Visit note, integrator of small warehouse systems. They build their own top modules (roller conveyors, lifts) and want a low-profile self-driving warehouse transport robot to put under them. People walk freely in the same aisles. Volume: 60 a year.

What it must do:
- Carry 150 kg, module included, centred on its deck.
- Fit in 800 x 600 mm and stay under 230 mm high over everything, without a module. Weigh under 90 kg.
- Drive at 1.3 m/s on the level, and at 0.4 m/s on ramps of up to 5 degrees. Floors are dry concrete, friction 0.6.
- Turn on the spot in a 1.6 m aisle with people protection active.
- Stop within 10 mm of a target. The floors already carry QR labels.
- Run an 8 hour shift, moving about half the time. Indoors, IP20.
- Meet ISO 3691-4, including a person lying on the floor.
- Roll away by hand when the battery is flat.

What it must fit:
- Modules bolt down with M5 in four rows of ten: pitch 48.5 mm, rows 166 and 195 mm either side of the centreline.
- Their plug is flat, 2 x 10 ways, 5.6 mm thick and 32 mm long. It takes 24 V class supply at 2 A, CAN and RS485.
- Existing chargers give 25.6 V at 20 A through two level blades. These need slots of 100 x 6 mm, 51 and 76.5 mm above the floor. The charger housing is 120 mm high.

Money: 12,000 euros to build, and no more than 3,000 euros of special tooling in total.

We make it in our own sheet-metal and machining shop. The deburring drum takes nothing longer than 300 mm; anything bigger is edged by hand. Two fitters do the assembly.

**Design reasoning**

I start with weight, because grip, braking and protection all hang on it. My budget is 70 kg, but the pieces add up to about 79 kg without the harness, so I size the drives for 229 kg loaded. Braking at 0.8 m/s² down the 5 degree ramp needs 229 x 9.81 x sin 5° = 196 N, plus 183 N to slow the mass, less about 45 N of rolling drag: 334 N at the tyres. I design for 6 degrees, where it is 373 N.

**Turning inside 1.6 m**

Two driven wheels steer by speed difference. With the axle near one end, say 110 mm from it, the far corner swings at 641 mm. With 250 mm of protection round it, the robot needs a 1.78 m aisle. With the axle at mid-length, the 710 x 530 mm body with its corners cut by 40 mm sweeps 841 mm. A protective field of 0.7 m radius then fits in 1.4 m. So the drive wheels sit in the middle and four casters at the corners.

An in-line gearmotor would be about 92 + 150 mm long, and there are only 180 mm from the carrier's inner face to the centreline. A right-angle planetary gearbox turns the motor along the body. I tilt the motor up by 15 degrees: lying level, at full droop its underside would be 20 mm above the floor, in the cross rib whose top is at 39.

A 400 W servo gives 1.27 N m, so each wheel gets 1.27 x 16 x 0.9 = 18 N m. On a 150 mm wheel that is 244 N, or 488 N for two. 3000 rpm / 16 gives 1.47 m/s.

**Grip from springs**

On a rigid six-wheel base the drive wheels hang clear at the foot of a ramp, by 260 x tan 6° / 2 = 14 mm. They need springing, with 15 mm of travel up and 25 down, since a ramp taken askew asks for more. Rocking arms that share the load with the casters would let grip grow with payload, but they add pivots and height. A fixed preload is enough here. Each spring is squeezed from 121 to 56 mm at 2 N/mm, which is 130 N. Two springs and the 6 kg module press a tyre down with about 320 N, and both tyres hold 640 x 0.6 = 384 N. I can't go much higher: the empty robot weighs 775 N, and the casters must keep some of it.

Each carrier, milled from 38 mm aluminium, slides on two hardened 16 mm rods. The tyre's middle is 38 mm outboard of them. If a crest sharper than 6 degrees puts half the loaded robot, 1,123 N, on one wheel, the moment is 43 N m, or about 390 N on each bushing with two per rod 55 mm apart. With the gearmotor's overhang I estimate 480 N, against a static rating of 1,180 N. The wheel shaft is C45 in two 6005 bearings. The outer one sees 1,123 x 45 / 12 = 4.2 kN, under its static rating of about 6.5 kN. A sideways skid at that moment would add 0.6 x 1,123 x 75 / 12 = 4.2 kN and pass the rating, and it would overload the bushings too, so such crests must be taken slowly and straight.

**A gap to see through**

A person lying down must be seen, so the scan has to run below 200 mm. Scanners on top would be in the module's way. One at the front leaves reversing blind, and four would double the dearest bought item. Two safety laser scanners in opposite corners see all round through a 28 mm gap between skirt and deck, with the scan plane 168 mm above the floor. That passes over the 120 mm charger. At full speed the robot needs 1.1 x 1.35 m to brake, 0.29 m for response and 0.25 m of allowances: 2.03 m, inside a 2.2 m field. That field is allowed only under 2 degrees of tilt; on ramps the robot keeps to 0.5 m/s.

What lies under the scan is left to the skirts. They float on twelve rubber mounts and press one of eight switches. Stops end their travel at 5 mm.

The height limit also rules out two layers. The battery's top is at 161 mm, and a 76 mm servo drive above it would reach 237. So the battery lies behind the axle and most of the electrics in front, on a 5 mm aluminium plate that also cools the drives.

**A floor with a waist, and a deck that must fit it**

A cast chassis would spend the 3,000 euros on patterns. I weld the frame from laser-cut S235 plate and sawn bar: a 4 mm floor, 10 mm ribs, raised caster seats, and 20 mm square posts and rails. Where the gearboxes dip, the floor narrows to 110 mm, so two spine ribs run through. I estimate 75 MPa there; S235 yields at 235, but the fatigue life of the welds has still to be worked out.

The deck is 2.5 mm stainless 304 on angles and five ribs. One 25 x 6 rib with 120 mm of sheet has about 27,000 mm⁴. A plain plate as stiff would be 14 mm thick and weigh 41 kg, which breaks the mass limit. If the rib nearest the middle took all 1,500 N over the 380 mm between posts, with 60 mm of sheet, it would see about 125 MPa; 304 yields at about 210. The 5 mm angles carry the M5 threads.

Two weldments never match exactly. The deck therefore rests on posts faced after welding, and its side lugs pass them with 3 mm of room. A threaded brass sleeve in each lug is run in to touch its post, and an M6 screw clamps through it. Two dowels set the position.

Skirts, deck, floor, electronics plate, cross ribs, top plates and deck stiffeners are too long for the drum, so their edges are broken by hand, in the flat for the folded ones. The small sheet pieces are folded, and several are tumbled. The tyre is cured on its hub in a mould, the main special tool I allow. The charging contacts sit in a sintered PA12 block, which needs none.

**Bought parts, leads and order of work**

I buy motors, gearboxes, bearings, casters, scanners, servo drives, safety controller, computer, floor camera, contactors and a 25.6 V, 40 Ah battery. Leads run in guides along the posts. The motor's five leads stand in a level loop of 44 mm radius between two clips, so they twist as the wheel moves.

The frame is welded, faced, reamed and coated. Then come casters, electrics, the bench-built drive modules with springs and top plates, scanners, battery, skirts, and the deck last. A front opening reaches the isolator, a second start button, a hold-to-run brake release, and a jack that powers the release when the battery is flat.

**Against the brief**

- Payload 150 kg: met by calculation for strength, not yet shown for the life of the waist's welds. The casters carry about 400 N each, or 800 N if an uneven floor leaves it to two; they are rated 981 N.
- Size: met, 717 mm over the screw heads, 563 mm over the stop buttons on the flanks and 208.5 mm over the one on the deck.
- Mass: met on paper, about 79 kg of the 90, which leaves 11 kg for the harness and the covers still to come; to be weighed.
- Speed: met by calculation, 1.47 m/s level and 0.5 m/s on ramps.
- Ramps: met by calculation, 334 N needed and 384 N available. At the ramp's foot the wheels hang 11 mm lower and hold about 330 N, but only half the slope counts there and 236 N is needed.
- Turning: met, 1.4 m with the field active.
- Stopping within 10 mm: to be tested with the floor camera.
- 8 hours: missed on one charge with a module that draws its full 2 A throughout, else to be tested. 1,024 Wh allows 128 W on average; computer, scanners, controller, contactors and camera take about 46 W. Such a module adds 51 W, and rolling loaded half the time 45 x 1.3 / 2 / 0.9 = 33 W, which makes 130 W before motor losses, the motion board's 5 W, the brakes' 8 W and the drives' logic. The robot must top up at the chargers while it stands; for how long has to be tested.
- IP20: missed for the shell. The gap passes a 12.5 mm probe and the boards inside are open, though at 25.6 V. The scan needs the gap, so the boards and all bare terminals must get covers that keep the probe out; their cooling has to be worked out.
- ISO 3691-4: to be tested, with the test pieces on each robot. With a module on, a stop button stays in reach on each flank.
- Rolling by hand: provided for, if someone brings a 24 V source to the jack; the push is to be tested.
- Module holes, module plug and charger slots: met, at the given sizes. The plug's CAN and RS485 are to be tested. A module's base must leave room for the stop button, which stands 11.5 mm above the deck. Since the module then hides it and the start button beside it, which resets the stop circuit, each skirt carries a further stop button on its flank, and a second start button sits behind the front opening, in the same circuit. The flank buttons stand between wheel and skirt bracket, where their contacts end 7 mm outboard of the side rail and the skirt gives 5 mm. The model below still lacks the covers for IP20, and can't be released without them.
- Build cost and tooling: not costed. The welded frame, two scanners instead of four, and catalogue drives serve them, but bought parts, shop hours and the tyre's mould must be priced against the 12,000 and 3,000 euros before release.
- 60 a year with two fitters: not shown. That is five robots a month, and I have yet to add up the assembly hours.

Some weak spots stay open. Grip does not grow with payload, so a loaded robot can take a sill only rolling, not from rest; up to what height is to be tested, and the buyer must be asked whether the aisles have any. The skirts are flush with the deck and cannot feel an upright post; they serve only at docking speed. The stop buttons stand 16.5 mm proud of the flanks, so a post that brushes one stops the robot until someone unlatches it and presses start. The deck's lugs and screws shade a sliver of scan along each flank, where the skirts can't feel a leg either; if a test piece can hide there, they must move out of the scan before release. The Wi-Fi antenna sits under the steel deck, so its range must be tried on site. The scanner's room must be checked against the unit ordered.

design.py (build123d, millimetres) builds the pieces and their assembly, and ends with product, the parts list, where each made piece names the folder of its shop programs. Its other words: bodies: what moves as one, the first standing still; joins: how the copies of a body hold; joints: a tree, each at 0 in the pose drawn; stops: copies that meet at the end of a range; couples: gears, screws, belts and cables; rolls: how it runs on the floor; springs: their two ends; cables: drawn only; order: each copy with the way it comes from, and how far; show: about six seconds of the product at work; along: threaded on before the wire is fixed; carries: the load of its use; yearly: how many are made in a year; spec: the ratings, loads, sizes and flows of such a product; drives: what moves each axis; tools: tool points with their payload; unit: two parts of one bought reducer or screw. Part 1 of 4:

FILE: design.py
"""150: a low-profile warehouse transport robot with two sprung drive wheels and four casters."""

import math

from build123d import *


# ---- Outline. The robot drives toward +x and docks with its rear; its right side is -y.
LENGTH, WIDTH, CORNER = 710, 530, 40
SIDES = (-1, 1)  # right, left
CORNERS = [(-1, -1), (1, -1), (-1, 1), (1, 1)]  # rear right, front right, rear left, front left
CLEAR = {2: 2.4, 3: 3.4, 4: 4.5, 5: 5.5, 6: 6.6}  # clearance holes, ISO 273 medium
LEAD_IN = 0.5
EDGE_BREAK = 0.3  # cut by hand on the flat blank of each sheet that is too large to tumble

# ---- Deck
DECK_TOP, DECK_T, DECK_EDGE = 197, 2.5, 13
DECK_Z = DECK_TOP - DECK_T
DECK_LAP = 0.8  # the turned edges reach past their bends and almost meet; a small relief stays open above each corner
MODULE_PITCH, MODULE_PAIRS, MODULE_LINES, MODULE_THREAD = 48.5, 10, (166, 195), 5
MODULE_XS = [(k - (MODULE_PAIRS - 1) / 2) * MODULE_PITCH for k in range(MODULE_PAIRS)]
SLOT_X, SLOT_L, SLOT_W, SLOT_R = -299, 310, 7.5, 1.5
ANGLE_L, ANGLE_W, ANGLE_H, ANGLE_T = 520, 60, 30, 5  # sharp-cornered angle under each band of holes, its narrow leg inboard
DECK_RIB_H, DECK_RIB_T, PANEL_RIBS = 25, 6, 76  # two of the ribs flank the button panel
DOUBLER_T, DOUBLER_L, STIFFENER, STIFFENER_LEGS = 6, 110, (310, 345), (160, 188)  # under the opening and the overhangs
STIFFENER_NECK = (290, 170)  # from this x on, its legs pass inboard of the scanner's head
DECK_SCREW_Z, DECK_PLAY, DECK_LUG_W, DECK_LUG_T = 176, 3, 25, 6  # eight lugs pass the posts with room for both weldments' errors
SLEEVE_THREAD, SLEEVE_L, SLEEVE_KEY = 14, 12, 8.1  # a sleeve in each lug is run in to its post, over any gap from 0 to 6; its screw floats by 1
DOWEL_D, DOWEL_L, DOWEL_DEPTH, DOWEL_HOLE, DOWEL_SINK = 5, 10, 6, 5.5, 7.5  # two dowels in the left end posts locate the deck
DOWEL_FLOAT = 2  # each way, in the front dowel's slot

# ---- Button panel
PANEL_X, PANEL_SIZE, PANEL_T, PANEL_R = -48, (58, 90), 2.5, 3
PANEL_SCREWS, PANEL_SINK_D = (47, 79), 6.72
WELL_SIZE, WELL_R, WELL_DEPTH, WELL_WALL, WELL_FLOOR = (43, 69), 13, 7.5, 2.5, 3
WELL_PLAY = 0.3  # in the deck's opening
WELL_Z = DECK_TOP + PANEL_T - WELL_DEPTH
STOP_D, STOP_H, STOP_THREAD, STOP_TRAVEL = 24, 16.5, 16, 3
START_AT, START_D, START_THREAD, START_TRAVEL = (-8, 23), 10.5, 8, 1
BUTTON_PLAY = 0.2  # IEC 60947-5-1 panel holes

# ---- Skirts and end panels
SKIRT_Z, SKIRT_H, SKIRT_T, SKIRT_LIP = 25, 131, 1.5, 10
SKIRT_OPENING = 122  # between the two skirts at each end
SKIRT_RELIEF, SKIRT_SETBACK = 0.75, 0.5  # bend reliefs where the lips meet
WHEEL_NOTCH = 120
SIDE_SCREW_X, SIDE_SCREW_ZS = 194, (93.5, 126)
END_SCREW_Y, END_SCREW_Z = 134, 73.5
PANEL_SCREW_Y, PANEL_SCREW_ZS = 70, (43.5, 138.5)
END_W, END_LIP, END_R = SKIRT_OPENING - 2, 13, 3
EAR_W, EAR_INSET, CLINCH_D = 166, 5, 8.7  # ears behind the skirts, with M6 clinch nuts
DOCK_SLOT, DOCK_ZS = (100, 6), (51, 76.5)
LINER, LINER_PLAY, LINER_FLARE = 2, 0.3, 1  # the contact block lines both slots, so that no blade meets steel
MOUNT_D, MOUNT_L, MOUNT_WAIST, MOUNT_STUD = 20, 20, 12, 8  # the skirts float on rubber mounts and act as the bumper
BUMPER_TRAVEL, BUMPER_STOP_Y = 5, 25  # to the stops that spare the switches
SIDE_SWITCH_X, SIDE_SWITCH_Z, SIDE_STOP_Z = 25, 118, 72  # a switch and a stop on each skirt bracket face the flank
FLANK_STOP_X = 115  # a stop button on each skirt, level with the side switches, between wheel and skirt bracket
MAIN_SWITCH_Y, MAIN_SWITCH_Z = -165, 127  # the isolator, behind the right skirt's front
RELEASE_Y, RELEASE_Z, JACK_Z = -123, 135, 118  # beside it the hold-to-run brake release, and a jack that feeds it when the battery is flat
SERVICE_START_AT = (-199, 137)  # on the isolator's other side a start button, for when a module hides the one on the deck
SERVICE_AT, SERVICE_SIZE, SERVICE_R = (-153, 120), (116, 58), 8  # their opening

# ---- Wheel
WHEEL_D, WHEEL_W, WHEEL_FACE_Y, TREAD, TREAD_R = 150, 32, 253, 16, 4
AXLE_Z, HUB_D = WHEEL_D / 2, WHEEL_D - 2 * TREAD

# ---- Safety scanners, in the rear right and front left corners
SCANNER_AT = (301, 208)  # clear of a skirt that lies on its stops
SCANNER_Z, SCANNER_H, SCAN_H = 108, 85, 60  # it hangs between the caster's screws and the deck, and scans through the gap
SCANNER_BODY = (80, 16, 44)
SCANNER_SHOULDER = (62, 9, 50.5)  # width, corner cut, height; its front edge of 44 stands in the gap
SCANNER_WINDOW, SCANNER_CAP = (50, 66), (70, 7)
SCANNER_SCREWS, SCANNER_SCREW_Z, SCANNER_TAP = 16, 18, 10  # two M5 in its back
SCANNER_PLUG_D, SCANNER_PLUG_OUT, SCANNER_PLUG_ARM, SCANNER_PLUG_ZS = 15, 24, 14, (16, 36)  # angled M12 plugs: supply and signals, Ethernet
SCANNER_PLATE_T, SCANNER_SHIM = 3, 0.5  # a shim under each of three feet levels the scan
SCANNER_PLATE_FOOT, SCANNER_PLATE_H, SCANNER_PLATE_YS, SCANNER_PLATE_NOTCH = 44, 28, (-24, 16), 9  # the notch passes the end post's weld

# ---- Welded frame: a ribbed floor, raised caster seats, and posts tied by side rails
FLOOR_Z, FLOOR_T, FLOOR_CORNER, CAMERA_WINDOW = 25, 4, 34, 50
FLOOR_INSET = SKIRT_LIP + BUMPER_TRAVEL + 1
FLOOR_TOP = FLOOR_Z + FLOOR_T
WHEEL_BAY, GEARBOX_BAY, WAIST_R = (78, 217), (47, 55), 12  # half length and inner edge of the floor's notches
RIB_T, RIB_W, CROSS_RIB_W, RIB_PAD = 10, 20, 30, (64, 137, 170, 215)  # pad: from x, to x, from y, to y
RIB_TOP = FLOOR_TOP + RIB_T
SPINE_Y, END_RIB_Y, END_RIB_L, END_RIB_TAPS = 42, 80, 184, (160, 220, 300)
DOCK_RIB_AT, DOCK_RIB_L, STRAP_PAD_L = (-329, -88), 70, 24
POST, MAIN_POST_X, END_POST_X, POST_Y = 20, 120, 242, 190  # posts and rails are of one square bar
POST_TOP, POST_FACE, POST_TAP = DECK_Z - ANGLE_T, POST_Y + POST / 2, 7
RELIEF_D, RELIEF_Y, RELIEF_DEPTH = 8, 4.5, 4  # in a main post's top, for the tip of a module's screw
RAIL_Y, RAIL_TOP = POST_Y + POST, 155
RAIL_X, RAIL_L = (MAIN_POST_X + END_POST_X) / 2, END_POST_X - MAIN_POST_X + POST
SPINE_L, END_RIB_X = 2 * MAIN_POST_X - CROSS_RIB_W, MAIN_POST_X + (CROSS_RIB_W + END_RIB_L) / 2
BRACKET_ANGLE, BRACKET_T, BRACKET_W, BRACKET_PITCH = (50, 100), 6, 72, 44
BRACKET_HOLE, WASHER_T = 8, 1.6  # wide holes set the skirt 2 clear of the tyre
BRACKET_FACE, BRACKET_TOP = WIDTH / 2 - SKIRT_T - MOUNT_L, RAIL_TOP + BRACKET_T

# ---- Casters and their seats
CASTER_X, CASTER_Y, CASTER_H, CASTER_D, CASTER_W, CASTER_TRAIL = 260, 180, 100, 75, 25, 25
CASTER_PLATE, CASTER_PLATE_T, CASTER_BOLTS, CASTER_WELL = (70, 84), 3, (52, 64), 130
SEAT_T, SEAT_R, SEAT_W = 6, 8, 108
SEAT_TOP, SEAT_REACH = CASTER_H + SEAT_T, LENGTH / 2 - SKIRT_T - MOUNT_L - CASTER_X
SEAT_GRID = [(x, y) for x in (11, 55) for y in (-47, 47)]  # M4, for the module board or the switch bracket
SCANNER_FEET = [(0, -12), (13, -25), (-8, -33)]  # M4
SWITCH_Z, SWITCH_THREAD, SWITCH_L, SWITCH_OUT, SWITCH_GAP = 82, 12, 40, 13, 0.5  # bumper switch: screwed to its gap and locked
SWITCH_STROKE, SWITCH_PLUG = 6, 4  # it opens after 0.5

ROD_X, ROD_Y, ROD_D = 82, 199, 16
TRAVEL, DROOP = 15, 25  # up at the crest of a 6 degree ramp, and down at its foot when it is taken askew
ROD_SPIGOT, ROD_SPIGOT_L, SLIP = 12, 6, 0.03
ROD_PLAY, ROD_END_PLAY = 0.05, 1.5  # a rod is shut in between reamed sockets in the rib and in its cap, with room for the weldment's error
# Two spaced LM16UU on each rod (1180 N static each) take the wheel's moments as pairs of forces: 160 N standing, 330 N at the tyre's grip,
# and 480 N with the whole load on the bump stops.
BUSHING_D, BUSHING_L, BUSHING_PITCH = 28, 37, 55
TOWER_D, TOWER_LIP, TOWER_MOUTH = 34, 1.5, 22  # a tower on the carrier holds each pair between a lip and a circlip
RETAINER_GROOVE, RETAINER_AT = 29.4, 3.5  # DIN 472 for a 28 bore
SPRING_D, SPRING_WIRE, SPRING_COILS, SPRING_FREE = 42, 3, 7, 121  # 2 N/mm: 129 N as fitted, 79 N at full droop
BUMP_T, DROOP_D, STOP_BORE = 3, 36, ROD_D - 0.5  # both buffers grip the rod
TOP_PLATE_T, TOP_PLATE_SCREWS, TOP_PLATE_SINK_D = 6, (120, 142), 13.44  # ISO 10642 heads lie flush under the deck's lugs
CAP_D, CAP_BORE, CAP_ROOF, CAP_SEAT, CAP_PLAY = 45, TOWER_D + 2, 5, SPRING_D + 0.5, 0.3  # each tower rises into a cap on the top plate
CAP_RELIEF_D, CAP_RELIEF = 18, 1  # in a cap's ceiling, for the rod's shoulder
SPRING_RECESS = 2  # under a cap, the plate's hole centres the spring

# ---- Drive module. Its z runs outward along the axle from the carrier's inner face, its y up
CARRIER_T, CARRIER_R, CARRIER_KEEL, CARRIER_L, CARRIER_BLEND, CARRIER_CORNER = 38, 44, 40, 206, 12, 3
CARRIER_Y = ROD_Y - CARRIER_T / 2
ARM_LOW, ARM_HIGH = -8, 26
BUSHING_SEAT_L = RETAINER_AT + BUSHING_PITCH + BUSHING_L
TOWER_TOP = ARM_LOW + BUSHING_SEAT_L + TOWER_LIP
SPRING_TOP, CAP_CEILING = RAIL_TOP + SPRING_RECESS, AXLE_Z + TOWER_TOP + TRAVEL + BUMP_T
SPRING_L, DROOP_T = SPRING_TOP - AXLE_Z - ARM_HIGH, AXLE_Z + ARM_LOW - DROOP - RIB_TOP
BEARING_BORE, BEARING_D, BEARING_W, BEARING_Z = 25, 47, 12, 6  # two 6005-2RS
SHOULDER_Z = BEARING_Z + 2 * BEARING_W
SEAL_BORE, SEAL_D, SEAL_W, SEAL_OVERSIZE = 30, 42, 7, 0.2  # DIN 3760
CLIP_GROOVE, CLIP_GROOVE_W, CLIP_T = 23.9, 1.3, 1.2  # DIN 471 for a 25 shaft
FRAME, PILOT_D, PILOT_H, FACE_PCD, SHAFT_D, SHAFT_L = 60, 50, 3, 70, 14, 30  # 60 mm servo face, on motor and gearbox
KEY_W, KEY_L, KEY_Z, KEYWAY_TO = 5, 20, 20, 9.3  # DIN 6885
FACE_SINK_D, FACE_SINK, PILOT_SEAT = 10, 8, PILOT_H + 0.5
JOURNAL_D = BEARING_BORE + 0.01  # k6
FLANGE_D, FLANGE_Z, FLANGE_T, SPIGOT_D, SPIGOT_L, SHAFT_RELIEF_D = 58, 42, 10, 30, 4, 20
KEYED_TO = PILOT_H + SHAFT_L
HUB_Z = WHEEL_FACE_Y - WHEEL_W - CARRIER_Y
HUB_RIM, HUB_WEB, HUB_PCD, HUB_BOLTS, HUB_WINDOW_D, HUB_WINDOW_PCD = 5, 8, 44, 6, 20, 80
WEB_Z = FLANGE_Z + FLANGE_T - HUB_Z
RATIO, TILT, GEARBOX_L, MOTOR_FACE = 16, 15, 92, 62  # flange to motor axis; axle to the motor's face
MOTOR_L, BRAKE_L, ENCODER_L = 98, 32, 20
CLAMP_D, CLAMP_AT = 34, (11, 4, 13)  # the gearbox's clamp hub on the motor shaft, and the seat of its screw
MOTOR_SOCKETS, MOTOR_SOCKET_L, MOTOR_SOCKET_H = (78, 114, 140), 14, 8  # phases, brake, encoder; their leads leave toward the face
LEAD_D, LEAD_PITCH, LEAD_H, LOOP_R = 4.5, 4.6, 4.5, 44  # five chain leads side by side; the innermost bends at over 7.5 diameters
CLIP_SIZE, MOTOR_CLIP_AT = (12, 27, 9), 40  # a flat clip holds them at each end of their loop
MOTOR_Y = CARRIER_Y - GEARBOX_L

# ---- Battery and charging contacts
BATTERY_X, BATTERY_SIZE = -189.5, (243, 204, 117)
TRAY_T, TRAY_WALL, TRAY_PLAY, TRAY_SIDES, MAT_T = 2, 22, 1, (15, 100), 3
BATTERY_Z = RIB_TOP + TRAY_T + MAT_T
BATTERY_TOP, BATTERY_REAR, BATTERY_FRONT = BATTERY_Z + BATTERY_SIZE[2], BATTERY_X - BATTERY_SIZE[0] / 2, BATTERY_X + BATTERY_SIZE[0] / 2
STRAP_X, STRAP_W, STRAP_T, STRAP_FOOT, STRAP_SCREW_Y = -208, 30, 3, 124, 114
CUSHION_Y, CUSHION_L, CUSHION_T, CUSHION_SQUEEZE = 75, 40, 8, 2.5  # foam under the strap
BLOCK_FRONT, BLOCK_SIZE, BLOCK_SINK = 2 * SKIRT_T - LENGTH / 2, (18, 70, 44), (10.5, 4)  # it rides on the rear panel
BLOCK_Z, BLOCK_FACE_W, BLOCK_FACE_T = sum(DOCK_ZS) / 2, 112, 2
BLOCK_STUD_Y, BLOCK_STUD_L, BLOCK_STUD_FOOT = 27, 30, (6.5, 1)
BAR_SIZE, BAR_PLAY, BAR_SCREW_Y, LUG_Y = (8, 100, 12), 0.5, 13, 43
BLOCK_BACK, BAR_BACK = BLOCK_FRONT + BLOCK_SIZE[0], BLOCK_FRONT + BLOCK_FACE_T + BAR_PLAY + BAR_SIZE[0]
LUG_T, LUG_L, LUG_BARREL, LUG_SPRING = 1, 18, 7, 0.5
CHARGE_PORT, CHARGE_YS, CHARGE_Z = (28, 18), (46, 86), 135  # how far it stands out and its height; from y, to y; its middle
PLUS_X, PLUS_Z, MINUS_Z, BMS_AT = -82, 100, 72, (70, 136)  # plus on the battery's right side, minus and CAN on its front
HOLDER_SIZE, HOLDER_PITCH, HOLDER_STUD = (20, 40, 22), 52, 11  # main fuse and charge fuse
FEED_Y, FEED_Z = 42, 54  # the heavy leads run low, on both sides of the camera

# ---- Electrics
SOCKET_L = 6  # how far a socket stands out of its unit
PLATE_T, PLATE_LANE, PLATE_WING, PLATE_END = 5, (40, 102, 54), (44, 184, 122, 168), (335, 112)
PLATE_TOP = RIB_TOP + PLATE_T
TAB_T = 3
FUSES_X, FUSES_SIZE, FUSES_PITCH = 75, (44, 100, 32), 54
FUSES_TOP_STUDS = [(12, -10), (-12, -10), (10, -36), (-10, -26)]  # to the contactors, back from them, logic, module
CONTACTOR_XS, CONTACTOR_D, CONTACTOR_H, CONTACTOR_PITCH, CONTACTOR_STUD, COIL_Z = (140, 190), 38, 52, 52, 10, 40
DRIVER_AT, DRIVER_SIZE, DRIVER_PITCH, DRIVER_FEED_X = (115, 145), (114, 34, 76), 126, 45
DRIVER_SOCKETS, DRIVER_PLUG_X, DRIVER_CLIP_X = (47, 29), -15, -50  # CAN, and stop circuit with logic supply; the motor's plug, and the clip before it
DRIVER_TOP = PLATE_TOP + DRIVER_SIZE[2]
CONTROLLER_AT, CONTROLLER_SIZE = (281, -89.5), (99, 45, 114)
CONTROLLER_SOCKETS, CONTROLLER_SOCKET_L, CONTROLLER_LEAD_Z = 62, 2, 126
DIN_RAIL, DIN_RAIL_BACK, DIN_RAIL_T, DIN_RAIL_PITCH, CONTROLLER_LIFT = (35, 7.5), 27, 1, 25, 1.5  # top hat rail TH 35-7.5, IEC 60715
ISOLATOR_D, ISOLATOR_L, ISOLATOR_NECK, ISOLATOR_FLANGE, ISOLATOR_PITCH, ISOLATOR_STUD = 34, 48, 22, (56, 28, 8), 44, 9
SWITCH_BRACKET_T, SWITCH_BRACKET_FACE, SWITCH_BRACKET_YS, SWITCH_BRACKET_TOP = 2, 336, (-234, -114), 146
SWITCH_BRACKET_NOTCH = (12, 20)  # room for the skirt's corner
COMPUTER_Y, COMPUTER_SIZE, COMPUTER_PITCH, RADIO_SOCKET_AT, CAMERA_LEAD_Z = 137, (120, 38, 90), HOLDER_PITCH, (-50, -9), 85
COMPUTER_SOCKETS = (45, 28, 11, -30)  # front scanner, supply, CAN, rear scanner
BRIDGE_T, BRIDGE_W, BRIDGE_SPAN, BRIDGE_H, CAMERA_W, CAMERA_H, CAMERA_SCREWS = 2, 40, 64, 56, 44, 30, 30
STANDOFF_H, STANDOFF_STUD, PILLAR_H, BOARD_T, BOARD_R, BOARD_HOLE = 12, 6, 40, 1.6, 2, 4.3
SCANNER_PLATE_Z = SEAT_TOP + SCANNER_SHIM
BOARD_X, BOARD_Y, BOARD_SIZE, BOARD_HOLES = 277, 56, (110, 104), (98, 92)  # the motion board
STOP_BOARD_Y, STOP_BOARD_SIZE, STOP_BOARD_HOLES = -31, (110, 66), (98, 54)
BOARD_Z = PLATE_TOP + STANDOFF_H
MODULE_BOARD_AT, MODULE_BOARD_SIZE = (37, 9), (64, 124)  # on the rear left seat
HOOD_T, HOOD_SIZE, HOOD_WINDOW, HOOD_SLOT = 1.5, (68, 126, 42), (5, 20), (5, 40)
HOOD_LAMPS_AT, HOOD_NOTCH = (26, 12), (6, 12)  # the skirt's lip passes the flange's end
HOOD_FLOAT = 2  # each way along x: a gauge on the deck's dowels sets the socket under the slot
MODULE_SOCKET_Y, MODULE_SOCKET_SIZE, MODULE_SOCKET_PITCH = 134, (5.6, 32, 16), 25  # on the hood, straight under the deck's slot
MODULE_SHELL, MODULE_PLUG_H, MODULE_PLUG_EAR = (4, 20, 4), 19.5, 14  # 2 x 10 ways at 2 mm, with M2 jack screws; a plug passes the slot
JACK_LIFT, JACK_WEB, JACK_COLLAR, JACK_PLAY = 10, 4, (3.6, 1), 0.2  # undone, the screws' collars have raised the plug's grip 9 above the deck
HOOD_Z = SEAT_TOP + STANDOFF_H + BOARD_T + PILLAR_H
ANTENNA_AT, ANTENNA_D, ANTENNA_H = (-298, 205), 12, 26  # on the hood, in the open corner of the gap and outside both scanners' fields
ANTENNA_THREAD, ANTENNA_STUD, ANTENNA_PLAY = 8, 8, 0.4
ANTENNA_SLOT = 3.5  # from its hole to the hood's edge: its lead goes in sideways, since the plug is wider than the hole
GUIDE_T, GUIDE_Z, GUIDE_H, GUIDE_PITCH, GUIDE_WAY = 3, 150, 50, 24, (159.5, 174)
TIE_BASE, TIE_BORE, TIE_H = (12.5, 12.5, 3), 5, 6.5  # a tied lead runs this far above the face


# ================================================================ Sketches that several pieces share

UP = (Align.CENTER, Align.CENTER, Align.MIN)
DOWN = (Align.CENTER, Align.CENTER, Align.MAX)


def octagon(length, width, corner):
    """The corners of a rectangle with 45 degree cuts, counter-clockwise from the rear end of the right side."""
    x, y = length / 2, width / 2
    return [(corner - x, -y), (x - corner, -y), (x, corner - y), (x, y - corner), (x - corner, y), (corner - x, y), (-x, y - corner),
            (-x, corner - y)]


def inset_outline(by):
    """The robot's outline, moved inward."""
    return octagon(LENGTH - 2 * by, WIDTH - 2 * by, CORNER - by * (2 - math.sqrt(2)))


def bent_section(path, thickness, radius):
    """The section of a bent sheet. One face runs through path, and the metal lies to its left."""
    points = [Vector(p) for p in path]
    ways = [(b - a).normalized() for a, b in zip(points, points[1:])]
    lefts = [Vector(-way.Y, way.X) for way in ways]
    other = [p + (m + n) * (thickness / (1 + m.dot(n))) for p, m, n in zip(points, lefts[:1] + lefts, lefts + lefts[-1:])]
    with BuildSketch() as section:
        with BuildLine():
            for face, outer in ((points, 1), (other, -1)):
                start = face[0]
                for corner, before, after in zip(face[1:], ways, ways[1:]):
                    r = radius + thickness * (outer * before.cross(after).Z > 0)
                    reach = r * math.tan(math.radians(before.get_angle(after)) / 2)
                    Line(start, corner - before * reach)
                    start = corner + after * reach
                    TangentArc(corner - before * reach, start, tangent=before)
                Line(start, face[-1])
            Line(points[0], other[0])
            Line(points[-1], other[-1])
        make_face()
    return section.sketch


def half_section(points):
    """Half the section of a round piece about Z, from (radius, z) corners."""
    with BuildSketch(Plane.XZ) as section:
        with BuildLine():
            Polyline(*points, close=True)
        make_face()
    return section.sketch


def across_edge(a, b, start, z=0):
    """A plane square to the edge from a to b, start along it: x points outward, y up, and its normal back toward a."""
    way = (Vector(b) - Vector(a)).normalized()
    return Plane(Vector(a) + way * start + Vector(0, 0, z), x_dir=(way.Y, -way.X, 0), z_dir=-way)


def cut_edges(sheet, thickness):
    """The edges that the laser leaves on both faces of a folded sheet: round its holes and along its outline, but not inside the bends."""
    flats = sheet.faces().filter_by(GeomType.PLANE)
    strips = [face for face in flats if face.area < thickness * sum(edge.length for edge in face.edges()) / 2]
    return ([edge for face in flats for hole in face.inner_wires() for edge in hole.edges()]
            + [edge for strip in strips for edge in strip.edges() if edge.length > 2 * thickness])


def grid(x, y):
    """The four corners of a hole pattern x by y."""
    return [(sx * x / 2, sy * y / 2) for sx, sy in CORNERS]


def circle(d, count, start=0):
    """Places on a pitch circle."""
    return [(d / 2 * math.cos(a), d / 2 * math.sin(a)) for a in (math.radians(start + 360 * k / count) for k in range(count))]


# ================================================================ Skin

MODULE_HOLES = [(x, side * y) for side in SIDES for y in MODULE_LINES for x in MODULE_XS]
PANEL_HOLES = [(PANEL_X + x, y) for x, y in grid(*PANEL_SCREWS)]
BOSS_SIZE, BOSS_R = [size + 2 * WELL_WALL for size in WELL_SIZE], WELL_R + WELL_WALL
PANEL_OPENING = (*(size + 2 * WELL_PLAY for size in BOSS_SIZE), BOSS_R + WELL_PLAY)


def make_deck(deburred=True):
    """Origin: the middle of the underside."""
    bend = 2 * DECK_T
    flat = inset_outline(bend)
    with BuildPart() as deck:
        with BuildSketch():
            Polygon(*flat, align=None)
            with Locations(MODULE_HOLES):
                Circle(CLEAR[MODULE_THREAD] / 2, mode=Mode.SUBTRACT)
            with Locations((SLOT_X, 0)):
                RectangleRounded(SLOT_W, SLOT_L, SLOT_R, mode=Mode.SUBTRACT)
            with Locations((PANEL_X, 0)):
                RectangleRounded(*PANEL_OPENING, mode=Mode.SUBTRACT)
            with Locations(PANEL_HOLES):
                Circle(CLEAR[3] / 2, mode=Mode.SUBTRACT)
        extrude(amount=DECK_T)
        turned_edge = bent_section([(bend, DECK_T - DECK_EDGE), (bend, DECK_T), (-1, DECK_T)], DECK_T, DECK_T)
        for a, b in zip(flat, flat[1:] + flat[:1]):
            side = math.dist(a, b)
            extrude(across_edge(a, b, side) * turned_edge, amount=side, dir=across_edge(a, b, 0).z_dir)
            with BuildSketch(across_edge(a, b, side + DECK_LAP)):
                with Locations((bend, DECK_T - bend)):
                    Rectangle(DECK_T, DECK_EDGE - bend, align=(Align.MAX, Align.MAX))
            extrude(amount=side + 2 * DECK_LAP)
        if deburred:
            chamfer(cut_edges(deck.part, DECK_T), EDGE_BREAK)
    return deck.part


def make_button_panel():
    """Origin: the middle of the face that lies on the deck."""
    with BuildPart() as panel:
        with BuildSketch():
            RectangleRounded(*PANEL_SIZE, PANEL_R)
        extrude(amount=PANEL_T)
        with BuildSketch():
            RectangleRounded(*BOSS_SIZE, BOSS_R)
        extrude(amount=PANEL_T - WELL_DEPTH - WELL_FLOOR)
        with BuildSketch(Plane.XY.offset(PANEL_T)):
            RectangleRounded(*WELL_SIZE, WELL_R)
        extrude(amount=-WELL_DEPTH, mode=Mode.SUBTRACT)
        chamfer(panel.faces().sort_by(Axis.Z)[-1].inner_wires()[0].edges(), LEAD_IN)
        Hole((STOP_THREAD + BUTTON_PLAY) / 2)
        with Locations(START_AT):
            Hole((START_THREAD + BUTTON_PLAY) / 2)
        with Locations([(x, y, PANEL_T) for x, y in grid(*PANEL_SCREWS)]):
            CounterSinkHole(CLEAR[3] / 2, PANEL_SINK_D / 2, counter_sink_angle=90)
    return panel.part


SKIRT_RETURN = (WIDTH - SKIRT_OPENING) / 2
SKIRT_PLAN = [(-LENGTH / 2, SKIRT_RETURN), (-LENGTH / 2, CORNER), (CORNER - LENGTH / 2, 0), (LENGTH / 2 - CORNER, 0), (LENGTH / 2, CORNER),
              (LENGTH / 2, SKIRT_RETURN)]
SKIRT_BEND = 2 * SKIRT_T  # outside radius
SKIRT_TANGENT = SKIRT_BEND * math.tan(math.radians(22.5))
SIDE_HOLES = [(end * SIDE_SCREW_X, z) for end in (-1, 1) for z in SIDE_SCREW_ZS]
RETURN_HOLES = [(END_SCREW_Y, END_SCREW_Z), *((PANEL_SCREW_Y, z) for z in PANEL_SCREW_ZS)]


def make_skirt(deburred=True):
    """Origin: the middle of the side's lower outer edge; +y points into the robot."""
    web, back = SKIRT_BEND + SKIRT_RELIEF, SKIRT_TANGENT + SKIRT_SETBACK
    lower_lip = bent_section([(-SKIRT_LIP, 0), (0, 0), (0, web)], SKIRT_T, SKIRT_T)
    upper_lip = bent_section([(0, SKIRT_H - web), (0, SKIRT_H), (-SKIRT_LIP, SKIRT_H)], SKIRT_T, SKIRT_T)
    with BuildPart() as skirt:
        extrude(Plane.XY.offset(web) * bent_section(SKIRT_PLAN, SKIRT_T, SKIRT_T), amount=SKIRT_H - 2 * web, dir=(0, 0, 1))
        for a, b in zip(SKIRT_PLAN, SKIRT_PLAN[1:]):
            start, end = back * (a != SKIRT_PLAN[0]), math.dist(a, b) - back * (b != SKIRT_PLAN[-1])
            for lip in (lower_lip, upper_lip):
                extrude(across_edge(a, b, end) * lip, amount=end - start, dir=across_edge(a, b, 0).z_dir)
        for k, corner in enumerate(SKIRT_PLAN[1:-1]):  # mitres between the lips
            for z in (0, SKIRT_H - SKIRT_T):
                with Locations(Pos(*corner, z) * Rot(0, 0, 22.5 + 45 * k) * Pos(math.hypot(SKIRT_BEND, SKIRT_TANGENT), 0)):
                    Box(SKIRT_LIP, 2 * SKIRT_SETBACK * math.cos(math.radians(22.5)), SKIRT_T, align=(Align.MIN, Align.CENTER, Align.MIN),
                        mode=Mode.SUBTRACT)
        Box(WHEEL_NOTCH, 4 * SKIRT_LIP, web, align=UP, mode=Mode.SUBTRACT)
        with Locations([Pos(x, 0, z - SKIRT_Z) * Rot(90, 0, 0) for x, z in SIDE_HOLES]):
            Hole(CLEAR[6] / 2, SKIRT_T)
        with Locations(Pos(FLANK_STOP_X, 0, SIDE_SWITCH_Z - SKIRT_Z) * Rot(90, 0, 0)):
            Hole((STOP_THREAD + BUTTON_PLAY) / 2, SKIRT_T)
        with Locations([Pos(0, WIDTH / 2 - y, z - SKIRT_Z) * Rot(0, 90, 0) for y, z in RETURN_HOLES]):
            Hole(CLEAR[6] / 2, LENGTH)
        if deburred:
            chamfer(cut_edges(skirt.part, SKIRT_T), EDGE_BREAK)
    return skirt.part


def make_service_skirt(deburred=True):
    """The right skirt: an opening in its front lets a hand reach the isolator and the brake release"""
    with BuildPart() as skirt:
        add(make_skirt(deburred=False))
        with BuildSketch(Plane.YZ.offset(LENGTH / 2)):
            with Locations((WIDTH / 2 + SERVICE_AT[0], SERVICE_AT[1] - SKIRT_Z)):
                RectangleRounded(*SERVICE_SIZE, SERVICE_R)
        extrude(amount=-SKIRT_T, mode=Mode.SUBTRACT)
        if deburred:
            chamfer(cut_edges(skirt.part, SKIRT_T), EDGE_BREAK)
    return skirt.part


def make_end_panel():
    """Origin: the middle of the lower outer edge; +x points into the robot. At the front its slots are vents"""
    with BuildPart() as panel:
        extrude(Plane.XZ * bent_section([(END_LIP, SKIRT_H), (0, SKIRT_H), (0, 0)], SKIRT_T, END_R), amount=END_W / 2, both=True)
        with BuildSketch(Plane.YZ):
            with Locations((0, SKIRT_H / 2)):
                RectangleRounded(EAR_W, SKIRT_H - 2 * EAR_INSET, 3)
        extrude(amount=SKIRT_T)
        with BuildSketch(Plane.YZ):
            with Locations([(0, z - SKIRT_Z) for z in DOCK_ZS]):
                SlotOverall(*(size + 2 * (LINER + LINER_PLAY) for size in DOCK_SLOT))
            with Locations([(side * PANEL_SCREW_Y, z - SKIRT_Z) for side in SIDES for z in PANEL_SCREW_ZS]):
                Circle(CLINCH_D / 2)
        extrude(amount=SKIRT_T, mode=Mode.SUBTRACT)
    return panel.part


def make_tyre():
    """Urethane rubber of 90 Shore A, pressed and cured on the hub's knurled rim."""
    with BuildPart() as tyre:
        Cylinder(WHEEL_D / 2, WHEEL_W, align=UP)
        fillet(tyre.edges().filter_by(GeomType.CIRCLE), TREAD_R)
        Hole(HUB_D / 2)
    return tyre.part


# ================================================================ Frame

COMPUTER_TAP_YS = [COMPUTER_Y + side * COMPUTER_PITCH / 2 for side in SIDES]
CROSS_RIB_TAPS = [(0, side * y) for side in SIDES for y in COMPUTER_TAP_YS]  # for the computer and the main fuse
ROD_SOCKETS = [(ROD_X - MAIN_POST_X, side * ROD_Y) for side in SIDES]
SEAT_TAPS = SEAT_GRID + SCANNER_FEET
SEAT_LEG_TAPS = [(side * y, z - CASTER_H) for side in SIDES for y, z in ((CASTER_Y - END_SCREW_Y, END_SCREW_Z), (BUMPER_STOP_Y, SWITCH_Z))]
BRACKET_SCREW_XS = [SIDE_SCREW_X + end * BRACKET_PITCH / 2 for end in (-1, 1)]
RAIL_TAPS = [(x - RAIL_X, 0) for x in (*TOP_PLATE_SCREWS, *BRACKET_SCREW_XS)]
BRACKET_TAPS = [(0, BRACKET_TOP - z) for z in (*SIDE_SCREW_ZS, SIDE_STOP_Z)]  # two rubber mounts and a bumper stop
BRACKET_SWITCH_TAPS = [(end * SIDE_SWITCH_X, BRACKET_TOP - SIDE_SWITCH_Z) for end in (-1, 1)]  # a bumper switch on either hand
DOWEL_DRILL = DOWEL_D - 0.2
GUIDE_SCREW_ZS = [GUIDE_Z + way * GUIDE_PITCH / 2 for way in (-1, 1)]


def make_floor_plate(deburred=True):
    """Origin: the middle of the underside."""
    with BuildPart() as floor:
        with BuildSketch() as plan:
            Polygon(*octagon(LENGTH - 2 * FLOOR_INSET, WIDTH - 2 * FLOOR_INSET, FLOOR_CORNER), align=None)
            for half, inner in (WHEEL_BAY, GEARBOX_BAY):
                with Locations([(0, side * WIDTH / 2) for side in SIDES]):
                    Rectangle(2 * half, WIDTH - 2 * inner, mode=Mode.SUBTRACT)
            fillet([v for v in plan.vertices() if abs(v.Y) > MOTOR_Y], 4)
            fillet([v for v in plan.vertices() if abs(v.Y) < MOTOR_Y], WAIST_R)
            with Locations(grid(2 * CASTER_X, 2 * CASTER_Y)):
                Circle(CASTER_WELL / 2, mode=Mode.SUBTRACT)
            Circle(CAMERA_WINDOW / 2, mode=Mode.SUBTRACT)
        extrude(amount=FLOOR_T)
        if deburred:
            chamfer(floor.faces().filter_by(Plane.XY).edges(), EDGE_BREAK)
    return floor.part


def make_cross_rib():
    """Its pads carry the main posts and the guide rods. Origin: under the middle of the waist."""
    inner, outer = RIB_PAD[0] - MAIN_POST_X, RIB_PAD[1] - MAIN_POST_X
    near, far, waist = RIB_PAD[2], RIB_PAD[3], CROSS_RIB_W / 2
    half = [(waist, near - 20), (outer, near), (outer, far), (inner, far), (inner, near + 10), (-waist, near - 20)]
    with BuildPart() as rib:
        with BuildSketch() as plan:
            Polygon(*half, *((x, -y) for x, y in reversed(half)), align=None)
            fillet(plan.vertices(), 5)
        extrude(amount=RIB_T)
        with Locations(ROD_SOCKETS):
            Hole(ROD_SPIGOT / 2)  # H7, reamed after welding
        with Locations(CROSS_RIB_TAPS):
            Hole(5 / 2)  # M5
    return rib.part


def flat_rib(length, taps):
    with BuildPart() as rib:
        Box(length, RIB_W, RIB_T)
        with Locations([(x, 0) for x in taps]):
            Hole(5 / 2)  # M5
    return rib.part


def make_spine_rib():
    return flat_rib(SPINE_L, [0])


def make_end_rib():
    return flat_rib(END_RIB_L, [x - END_RIB_X for x in END_RIB_TAPS])


def make_dock_rib():
    return flat_rib(DOCK_RIB_L, [side * HOLDER_PITCH / 2 for side in SIDES])


def make_strap_pad():
    return flat_rib(STRAP_PAD_L, [0])


def make_caster_seat():
    """Origin: on the swivel axis, where the caster bears; +x points to the robot's end."""
    foot = FLOOR_TOP - CASTER_H
    with BuildPart() as seat:
        arch = bent_section([(SEAT_REACH, foot), (SEAT_REACH, SEAT_T), (-SEAT_REACH, SEAT_T), (-SEAT_REACH, foot)], SEAT_T, SEAT_R)
        extrude(Plane.XZ * arch, amount=SEAT_W / 2, both=True)
        with Locations(grid(*CASTER_BOLTS)):
            Hole(6 / 2)  # M6
        with Locations(SEAT_TAPS):
            Hole(4 / 2)  # M4
        with Locations(Plane.YZ.offset(SEAT_REACH)):
            with Locations(SEAT_LEG_TAPS):
                Hole(6 / 2, SEAT_T)  # M6, for a rubber mount and a bumper stop on either hand
            with Locations((0, SWITCH_Z - CASTER_H)):
                Hole(SWITCH_THREAD / 2, SEAT_T)  # M12 x 1
    return seat.part


def post(foot):
    """Origin: the middle of the top end; +y points outward."""
    with BuildPart() as bar:
        Box(POST, POST, POST_TOP - foot, align=DOWN)
        with Locations(Plane.XZ), Locations((0, DECK_SCREW_Z - POST_TOP)):
            Hole(6 / 2)  # M6
    return bar.part


def make_main_post():
    with BuildPart() as bar:
        add(post(RIB_TOP))
        with Locations((0, RELIEF_Y)):
            Hole(RELIEF_D / 2, RELIEF_DEPTH)
        with Locations((0, RELIEF_Y, -RELIEF_DEPTH)):  # the drill's point
            Cone(0, RELIEF_D / 2, RELIEF_D / 2 / math.tan(math.radians(59)), align=DOWN, mode=Mode.SUBTRACT)
        with Locations([Pos(side * POST / 2, 0, z - POST_TOP) * Rot(0, side * 90, 0) for side in SIDES for z in GUIDE_SCREW_ZS]):
            CounterBoreHole(3.3 / 2, 4 / 2, POST_TAP, POST)  # M4 from both sides
    return bar.part


def make_end_post():
    with BuildPart() as bar:
        add(post(SEAT_TOP))
        Hole(DOWEL_D / 2, DOWEL_DEPTH)  # H7
        with Locations((0, 0, -DOWEL_DEPTH)):  # the drill's run-out and point
            Cylinder(DOWEL_DRILL / 2, LEAD_IN, align=DOWN, mode=Mode.SUBTRACT)
            with Locations((0, 0, -LEAD_IN)):
                Cone(0, DOWEL_DRILL / 2, DOWEL_DRILL / 2 / math.tan(math.radians(59)), align=DOWN, mode=Mode.SUBTRACT)
    return bar.part


def make_side_rail():
    with BuildPart() as rail:
        Box(RAIL_L, POST, POST)
        with Locations(RAIL_TAPS):
            Hole(6 / 2)  # M6
    return rail.part


def make_skirt_bracket():
    """Origin: the middle of the heel; the short leg runs along +y, and the long one along +z."""
    with BuildPart() as bracket:
        with BuildSketch(Plane.YZ):
            Rectangle(BRACKET_ANGLE[0], BRACKET_T, align=Align.MIN)
            Rectangle(BRACKET_T, BRACKET_ANGLE[1], align=Align.MIN)
        extrude(amount=BRACKET_W / 2, both=True)
        with Locations([(x - SIDE_SCREW_X, BRACKET_FACE - RAIL_Y) for x in BRACKET_SCREW_XS]):
            Hole(BRACKET_HOLE / 2)
        with Locations(Plane.XZ):
            with Locations(BRACKET_TAPS):
                Hole(6 / 2)  # M6
            with Locations(BRACKET_SWITCH_TAPS):
                Hole(SWITCH_THREAD / 2)  # M12 x 1
    return bracket.part


DECK_LUG_Y = POST_FACE + DECK_PLAY
ANGLE_HEEL = DECK_LUG_Y - ANGLE_W
POST_XS = (-END_POST_X, -MAIN_POST_X, MAIN_POST_X, END_POST_X)
DECK_RIB_XS = (-END_POST_X, PANEL_X - PANEL_RIBS / 2, PANEL_X + PANEL_RIBS / 2, MAIN_POST_X, END_POST_X)
DECK_RIB_L = 2 * ANGLE_HEEL
ANGLE_TAPS = [[(x, y - ANGLE_HEEL) for x in MODULE_XS] for y in MODULE_LINES]
DOWEL_SLOT_AT, DOWEL_HOLE_AT = ((end * END_POST_X, POST_Y - ANGLE_HEEL) for end in (-1, 1))


def make_deck_angle():
    """Origin: the middle of the heel; the wide leg runs along +y and lies on the deck."""
    with BuildPart() as angle:
        with BuildSketch(Plane.YZ):
            Rectangle(ANGLE_W, ANGLE_T, align=Align.MIN)
            Rectangle(ANGLE_T, ANGLE_H, align=Align.MIN)
        extrude(amount=ANGLE_L / 2, both=True)
        with BuildSketch():
            with Locations(DOWEL_HOLE_AT):
                Circle(DOWEL_HOLE / 2)
            with Locations(DOWEL_SLOT_AT):
                SlotCenterToCenter(2 * DOWEL_FLOAT, DOWEL_HOLE)
        extrude(amount=ANGLE_T, mode=Mode.SUBTRACT)
        mouths = angle.faces().filter_by(Plane.XY).sort_by(Axis.Z)[1].inner_wires()
        chamfer(mouths.edges(), (DOWEL_SINK - DOWEL_HOLE) / 2)
        with Locations(*ANGLE_TAPS):
            Hole(MODULE_THREAD / 2)
    return angle.part


def make_deck_lug():
    """Hangs from the deck beside an angle's edge. Origin: the middle of the inner face's top edge; +y points outward."""
    with BuildPart() as lug:
        Box(DECK_LUG_W, DECK_LUG_T, ANGLE_H, align=(Align.CENTER, Align.MIN, Align.MAX))
        with Locations(Plane.XZ), Locations((0, DECK_SCREW_Z - DECK_Z)):
            Hole(SLEEVE_THREAD / 2)  # M14 x 1
    return lug.part


def make_deck_sleeve():
    """A hollow M14 x 1 screw, for an 8 mm key. The deck screw passes through it and clamps it to the post. Origin: on the post's face."""
    with BuildPart() as sleeve:
        Cylinder(SLEEVE_THREAD / 2, SLEEVE_L, align=UP)
        chamfer(sleeve.edges().filter_by(GeomType.CIRCLE), LEAD_IN)
        with BuildSketch():
            RegularPolygon(SLEEVE_KEY / 2, 6, major_radius=False)
        extrude(amount=SLEEVE_L, mode=Mode.SUBTRACT)
    return sleeve.part


def make_deck_rib():
    with BuildPart() as rib:
        Box(DECK_RIB_T, DECK_RIB_L, DECK_RIB_H)
    return rib.part


def make_panel_doubler():
    """Frames the deck's opening between two ribs, and takes the button panel's screws."""
    with BuildPart() as doubler:
        with BuildSketch():
            RectangleRounded(PANEL_RIBS - DECK_RIB_T, DOUBLER_L, 3)
            RectangleRounded(*PANEL_OPENING, mode=Mode.SUBTRACT)
        extrude(amount=DOUBLER_T)
        with Locations(grid(*PANEL_SCREWS)):
            Hole(3 / 2)  # M3
    return doubler.part


def make_deck_stiffener():
    """Carries an overhang back to the angles, above the scan. Origin: on the underside, over the axle."""
    (near, far), (inner, outer), root = STIFFENER, STIFFENER_LEGS, ANGLE_L / 2
    half = [(far, STIFFENER_NECK[1]), STIFFENER_NECK, (root, outer), (root, inner), (near, inner)]
    with BuildPart() as stiffener:
        with BuildSketch() as plan:
            Polygon(*half, *((x, -y) for x, y in reversed(half)), align=None)
            fillet([v for v in plan.vertices() if v.X > root], 8)
        extrude(amount=DOUBLER_T)
    return stiffener.part


# ================================================================ Suspension and drive module

FACE_HOLES = circle(FACE_PCD, 4, 45)
CARRIER_HOLES = circle(FACE_PCD, 4, 45 + TILT) + circle(FACE_PCD, 4, 45 - TILT)  # one set for each side of the robot
HUB_HOLES, HUB_WINDOWS = circle(HUB_PCD, HUB_BOLTS, 30), circle(HUB_WINDOW_PCD, HUB_BOLTS)
BUSHING_SEATS = [Pos(end * ROD_X, ARM_LOW, CARRIER_T / 2) * Rot(-90, 0, 0) for end in (-1, 1)]  # z points up the rod


def ring(outside, inside, height):
    with BuildPart() as part:
        with BuildSketch():
            Circle(outside / 2)
            Circle(inside / 2, mode=Mode.SUBTRACT)
        extrude(amount=height)
    return part.part


ROD_L, ROD_SPIGOT_R = CAP_CEILING + CAP_RELIEF - RIB_TOP - ROD_END_PLAY, (ROD_SPIGOT - ROD_PLAY) / 2
ROD_FOOT = [  # (radius, z), from the spigot to the lead-in for the bushing
    (ROD_SPIGOT_R - 1, -ROD_SPIGOT_L), (ROD_SPIGOT_R, 1 - ROD_SPIGOT_L), (ROD_SPIGOT_R, 0), (ROD_D / 2 - LEAD_IN, 0), (ROD_D / 2, 1)]
ROD_HEAD = [(r, ROD_L - z) for r, z in ROD_FOOT]


def make_guide_rod():
    """Both ends are alike. Origin: the shoulder above the lower spigot."""
    with BuildPart() as rod:
        revolve(half_section([(0, -ROD_SPIGOT_L), *ROD_FOOT, *ROD_HEAD[::-1], (0, ROD_L + ROD_SPIGOT_L)]), Axis.Z)
    return rod.part


def make_spring():
    return ring(SPRING_D, SPRING_D - 2 * SPRING_WIRE, SPRING_L)


def make_bump_stop():
    return ring(TOWER_D, STOP_BORE, BUMP_T)


def make_droop_stop():
    return ring(DROOP_D, STOP_BORE, DROOP_T)


TOP_PLATE_HOLES = [(way * x, RAIL_Y - ROD_Y) for way in (-1, 1) for x in TOP_PLATE_SCREWS]

def make_top_plate():
    """Origin: on the underside, between the rods; +y points outward."""
    rail, seat = RAIL_Y - ROD_Y, CAP_D / 2 + 3.5
    end, shoulder = TOP_PLATE_SCREWS[1] + 12, ROD_X + seat
    half = [(shoulder, -seat), (shoulder, rail - 8), (end, rail - 8), (end, seat), (ROD_X - seat, seat), (ROD_X - seat - 10, ROD_D)]
    with BuildPart() as plate:
        with BuildSketch() as plan:
            Polygon(*half, *((-x, y) for x, y in reversed(half)), align=None)
            fillet([v for v in plan.vertices() if v.Y > -seat], 3)
            fillet(plan.vertices().group_by(Axis.Y)[0], 15)
            with Locations((0, (ROD_D - seat) / 2)):
                SlotOverall(84, 14, mode=Mode.SUBTRACT)
            with GridLocations(2 * ROD_X, 0, 2, 1):
                Circle(CAP_SEAT / 2, mode=Mode.SUBTRACT)
        extrude(amount=TOP_PLATE_T)
        with Locations([(x, y, TOP_PLATE_T) for x, y in TOP_PLATE_HOLES]):
            CounterSinkHole(CLEAR[6] / 2, TOP_PLATE_SINK_D / 2, counter_sink_angle=90)
    return plate.part


CAP_DEPTH, CAP_NOSE_R, CAP_NOSE_L = CAP_CEILING - SPRING_TOP, (CAP_SEAT - CAP_PLAY) / 2, TOP_PLATE_T - SPRING_RECESS
CAP_H = CAP_DEPTH + CAP_ROOF
CAP_OUTSIDE = [  # (radius, z), from the nose that enters the top plate
    (CAP_NOSE_R - LEAD_IN, 0), (CAP_NOSE_R, LEAD_IN), (CAP_NOSE_R, CAP_NOSE_L), (CAP_D / 2, CAP_NOSE_L)]
CAP_INSIDE = [(CAP_BORE / 2 + LEAD_IN, 0), (CAP_BORE / 2, LEAD_IN), (CAP_BORE / 2, CAP_DEPTH)]
CAP_RIM = [(CAP_D / 2 - LEAD_IN, CAP_H), (CAP_D / 2, CAP_H - LEAD_IN)]


def make_rod_cap():
    """Welded into the top plate; it holds a rod's upper end above the tower's travel. Origin: the face on which the spring bears."""
    with BuildPart() as rod_cap:
        revolve(half_section([(0, CAP_DEPTH), *CAP_INSIDE[::-1], *CAP_OUTSIDE, *CAP_RIM[::-1], (0, CAP_H)]), Axis.Z)
        with Locations((0, 0, CAP_DEPTH)):
            Cylinder(CAP_RELIEF_D / 2, CAP_RELIEF, align=UP, mode=Mode.SUBTRACT)
        Hole(ROD_SPIGOT / 2)  # H7, reamed after welding
    return rod_cap.part


BUSHING_SPACER = (BUSHING_D - 0.2, TOWER_MOUTH, BUSHING_PITCH - BUSHING_L)


def make_bushing_spacer():
    return ring(*BUSHING_SPACER)


def carrier_outline():
    with BuildSketch() as outline:
        Circle(CARRIER_R)
        with Locations((0, (ARM_LOW + ARM_HIGH) / 2)):
            Rectangle(CARRIER_L, ARM_HIGH - ARM_LOW)
        fillet([v for v in outline.vertices() if abs(v.X) < CARRIER_R and v.Y != 0], CARRIER_BLEND)
        fillet([v for v in outline.vertices() if abs(v.X) > ROD_X and v.Y < 0], CARRIER_CORNER)
        with Locations((0, -CARRIER_KEEL)):
            Rectangle(CARRIER_L, CARRIER_R, align=(Align.CENTER, Align.MAX), mode=Mode.SUBTRACT)
    return outline.sketch


def make_carrier():
    pilot, seat, seal, step = PILOT_D / 2, BEARING_D / 2, SEAL_D / 2, PILOT_SEAT
    with BuildPart() as carrier:
        extrude(carrier_outline(), amount=CARRIER_T, dir=(0, 0, 1))
        bores = [(0, 0), (pilot + LEAD_IN, 0), (pilot, LEAD_IN), (pilot, step),  # gearbox pilot, H7
                 (seat + LEAD_IN, step), (seat, step + LEAD_IN), (seat, SHOULDER_Z),  # two 6005 bearings, H7
                 (seal, SHOULDER_Z), (seal, CARRIER_T - LEAD_IN), (seal + LEAD_IN, CARRIER_T), (0, CARRIER_T)]  # DIN 3760 seal
        revolve(half_section(bores), Axis.Z, mode=Mode.SUBTRACT)
        with Locations([(x, y, CARRIER_T) for x, y in CARRIER_HOLES]):
            CounterBoreHole(CLEAR[5] / 2, FACE_SINK_D / 2, FACE_SINK)
        with Locations(BUSHING_SEATS):
            Cylinder(TOWER_D / 2, TOWER_TOP - ARM_LOW, align=UP)
        chamfer(carrier.faces().group_by(Axis.Y)[-1].edges(), LEAD_IN)
        with Locations([place * Rot(180, 0, 0) for place in BUSHING_SEATS]):
            CounterSinkHole(BUSHING_D / 2, BUSHING_D / 2 + LEAD_IN, BUSHING_SEAT_L, 90)  # H7
            Hole(TOWER_MOUTH / 2)
            with Locations((0, 0, -RETAINER_AT)):
                Cylinder(RETAINER_GROOVE / 2, CLIP_GROOVE_W, align=UP, mode=Mode.SUBTRACT)
    return carrier.part


SHAFT_END = FLANGE_Z + FLANGE_T + SPIGOT_L
SHAFT_BEARING_SIDE = [  # (radius, z), from the gearbox end out to the flange
    (JOURNAL_D / 2 - LEAD_IN, PILOT_H), (JOURNAL_D / 2, PILOT_H + LEAD_IN), (JOURNAL_D / 2, SHOULDER_Z),
    (SEAL_BORE / 2 - LEAD_IN, SHOULDER_Z), (SEAL_BORE / 2, SHOULDER_Z + 1), (SEAL_BORE / 2, FLANGE_Z),
    (FLANGE_D / 2 - LEAD_IN, FLANGE_Z), (FLANGE_D / 2, FLANGE_Z + LEAD_IN)]
SHAFT_WHEEL_SIDE = [  # from the wheel end back to the flange
    ((SPIGOT_D - SLIP) / 2 - LEAD_IN, SHAFT_END), ((SPIGOT_D - SLIP) / 2, SHAFT_END - LEAD_IN), ((SPIGOT_D - SLIP) / 2, SHAFT_END - SPIGOT_L),
    (FLANGE_D / 2 - LEAD_IN, SHAFT_END - SPIGOT_L), (FLANGE_D / 2, SHAFT_END - SPIGOT_L - LEAD_IN)]


def make_wheel_shaft():
    bore = [(SHAFT_RELIEF_D / 2, SHAFT_END), (SHAFT_RELIEF_D / 2, KEYED_TO), (SHAFT_D / 2, KEYED_TO), (SHAFT_D / 2, PILOT_H + LEAD_IN),
            (SHAFT_D / 2 + LEAD_IN, PILOT_H)]
    with BuildPart() as shaft:
        revolve(half_section(SHAFT_BEARING_SIDE + SHAFT_WHEEL_SIDE[::-1] + bore), Axis.Z)
        with BuildSketch(Plane.XY.offset(BEARING_Z)):  # circlip groove
            Circle(BEARING_BORE)
            Circle(CLIP_GROOVE / 2, mode=Mode.SUBTRACT)
        extrude(amount=-CLIP_GROOVE_W, mode=Mode.SUBTRACT)
        Box(KEYWAY_TO, KEY_W, KEYED_TO, align=(Align.MIN, Align.CENTER, Align.MIN), mode=Mode.SUBTRACT)
        with Locations(HUB_HOLES):
            Hole(6 / 2)  # M6
    return shaft.part


SPACER_D, SPACER_L, SPACER_EDGE = BEARING_D - 0.1, BEARING_Z - PILOT_H, 0.3


def make_spacer_ring():
    """Ground to fit between the gearbox's pilot and the bearings' outer rings."""
    with BuildPart() as spacer:
        add(ring(SPACER_D, SEAL_D, SPACER_L))
        chamfer(spacer.edges().filter_by(GeomType.CIRCLE).group_by(SortBy.RADIUS)[-1], SPACER_EDGE)
    return spacer.part


HUB_RECESS, HUB_SEAT_FLOOR = HUB_D / 2 - HUB_RIM, WEB_Z + SPIGOT_L + 0.5
HUB_INNER_SIDE = [  # (radius, z), from the rim in to the spigot seat
    (HUB_RECESS + LEAD_IN, 0), (HUB_RECESS, LEAD_IN), (HUB_RECESS, WEB_Z), (SPIGOT_D / 2 + LEAD_IN, WEB_Z), (SPIGOT_D / 2, WEB_Z + LEAD_IN),
    (SPIGOT_D / 2, HUB_SEAT_FLOOR)]
HUB_OUTER_SIDE = [(HUB_RECESS + LEAD_IN, WHEEL_W), (HUB_RECESS, WHEEL_W - LEAD_IN), (HUB_RECESS, WEB_Z + HUB_WEB)]


def make_hub():
    """Origin: the middle of the inner face."""
    with BuildPart() as hub:
        revolve(half_section([(0, HUB_SEAT_FLOOR), *HUB_INNER_SIDE[::-1], (HUB_D / 2, 0), (HUB_D / 2, WHEEL_W), *HUB_OUTER_SIDE,
                              (0, WEB_Z + HUB_WEB)]), Axis.Z)
        with Locations(HUB_HOLES):
            Hole(CLEAR[6] / 2)
        with Locations(HUB_WINDOWS):
            Hole(HUB_WINDOW_D / 2)
    return hub.part


# ================================================================ Mounts for the battery and the electrics

TRAY_HOLES = [(-x - BATTERY_X, side * END_RIB_Y) for x in END_RIB_TAPS[::2] for side in SIDES]
TRAY_FLAT = [size + 2 * TRAY_PLAY - 2 * TRAY_T for size in BATTERY_SIZE[:2]]  # between the bends
STRAP_SPAN, STRAP_H = BATTERY_SIZE[1] + 2 * TRAY_PLAY, BATTERY_TOP + CUSHION_T - CUSHION_SQUEEZE - RIB_TOP
BRIDGE_FOOT = SPINE_Y + RIB_W / 2
PLATE_HOLES = [(x, side * END_RIB_Y) for side, xs in zip(SIDES, (END_RIB_TAPS[:2], END_RIB_TAPS[::2])) for x in xs]  # none under the safety controller
BOARD_FEET = [(BOARD_X + x, middle + y) for middle, holes in ((STOP_BOARD_Y, STOP_BOARD_HOLES), (BOARD_Y, BOARD_HOLES)) for x, y in grid(*holes)]
DIN_RAIL_FEET = [(CONTROLLER_AT[0], CONTROLLER_AT[1] + side * DIN_RAIL_PITCH / 2) for side in SIDES]
UNIT_FEET = ([(FUSES_X + end * FUSES_PITCH / 2, 0) for end in (-1, 1)]
             + [(x, side * CONTACTOR_PITCH / 2) for x in CONTACTOR_XS for side in SIDES]
             + [(DRIVER_AT[0] + end * DRIVER_PITCH / 2, side * DRIVER_AT[1]) for side in SIDES for end in (-1, 1)])
SCANNER_ON_SEAT = Pos(SCANNER_AT[0] - CASTER_X, SCANNER_AT[1] - CASTER_Y) * Rot(0, 0, 45)
SCANNER_BACK = -SCANNER_BODY[0] / 2
SCANNER_HOLES = [Pos(SCANNER_BACK, side * SCANNER_SCREWS / 2, SCANNER_SCREW_Z) * Rot(0, -90, 0) for side in SIDES]  # z points out of its back
MODULE_BOARD_HOLES = [(x - MODULE_BOARD_AT[0], y - MODULE_BOARD_AT[1]) for x, y in SEAT_GRID]
MODULE_SOCKET_AT = (-SLOT_X - CASTER_X - MODULE_BOARD_AT[0], CASTER_Y - MODULE_SOCKET_Y - MODULE_BOARD_AT[1])
ANTENNA_HOLE_AT = (-ANTENNA_AT[0] - CASTER_X - MODULE_BOARD_AT[0], CASTER_Y - ANTENNA_AT[1] - MODULE_BOARD_AT[1])
JACK_SCREWS = [(0, side * MODULE_SOCKET_PITCH / 2) for side in SIDES]


def make_battery_tray():
    """Origin: the middle of the underside."""
    x, y, bend = TRAY_FLAT[0] / 2, TRAY_FLAT[1] / 2, 2 * TRAY_T
    wall = bent_section([(-1, 0), (bend, 0), (bend, TRAY_WALL)], TRAY_T, TRAY_T)
    start, end = TRAY_SIDES
    with BuildPart() as tray:
        Box(*TRAY_FLAT, TRAY_T, align=UP)
        for a, b in (((x, 2 - y), (x, y - 2)), ((-x, y - 2), (-x, 2 - y)), ((start, -y), (end, -y)), ((end, y), (start, y))):
            extrude(across_edge(a, b, math.dist(a, b)) * wall, amount=math.dist(a, b), dir=across_edge(a, b, 0).z_dir)
        with Locations(TRAY_HOLES):
            Hole(CLEAR[5] / 2)
    return tray.part


def make_battery_mat():
    with BuildPart() as mat:
        with BuildSketch():
            RectangleRounded(TRAY_FLAT[0] - 1, TRAY_FLAT[1] - 1, 5)
            with Locations(TRAY_HOLES):
                Circle(5.5, mode=Mode.SUBTRACT)  # round the screw heads
        extrude(amount=MAT_T)
    return mat.part
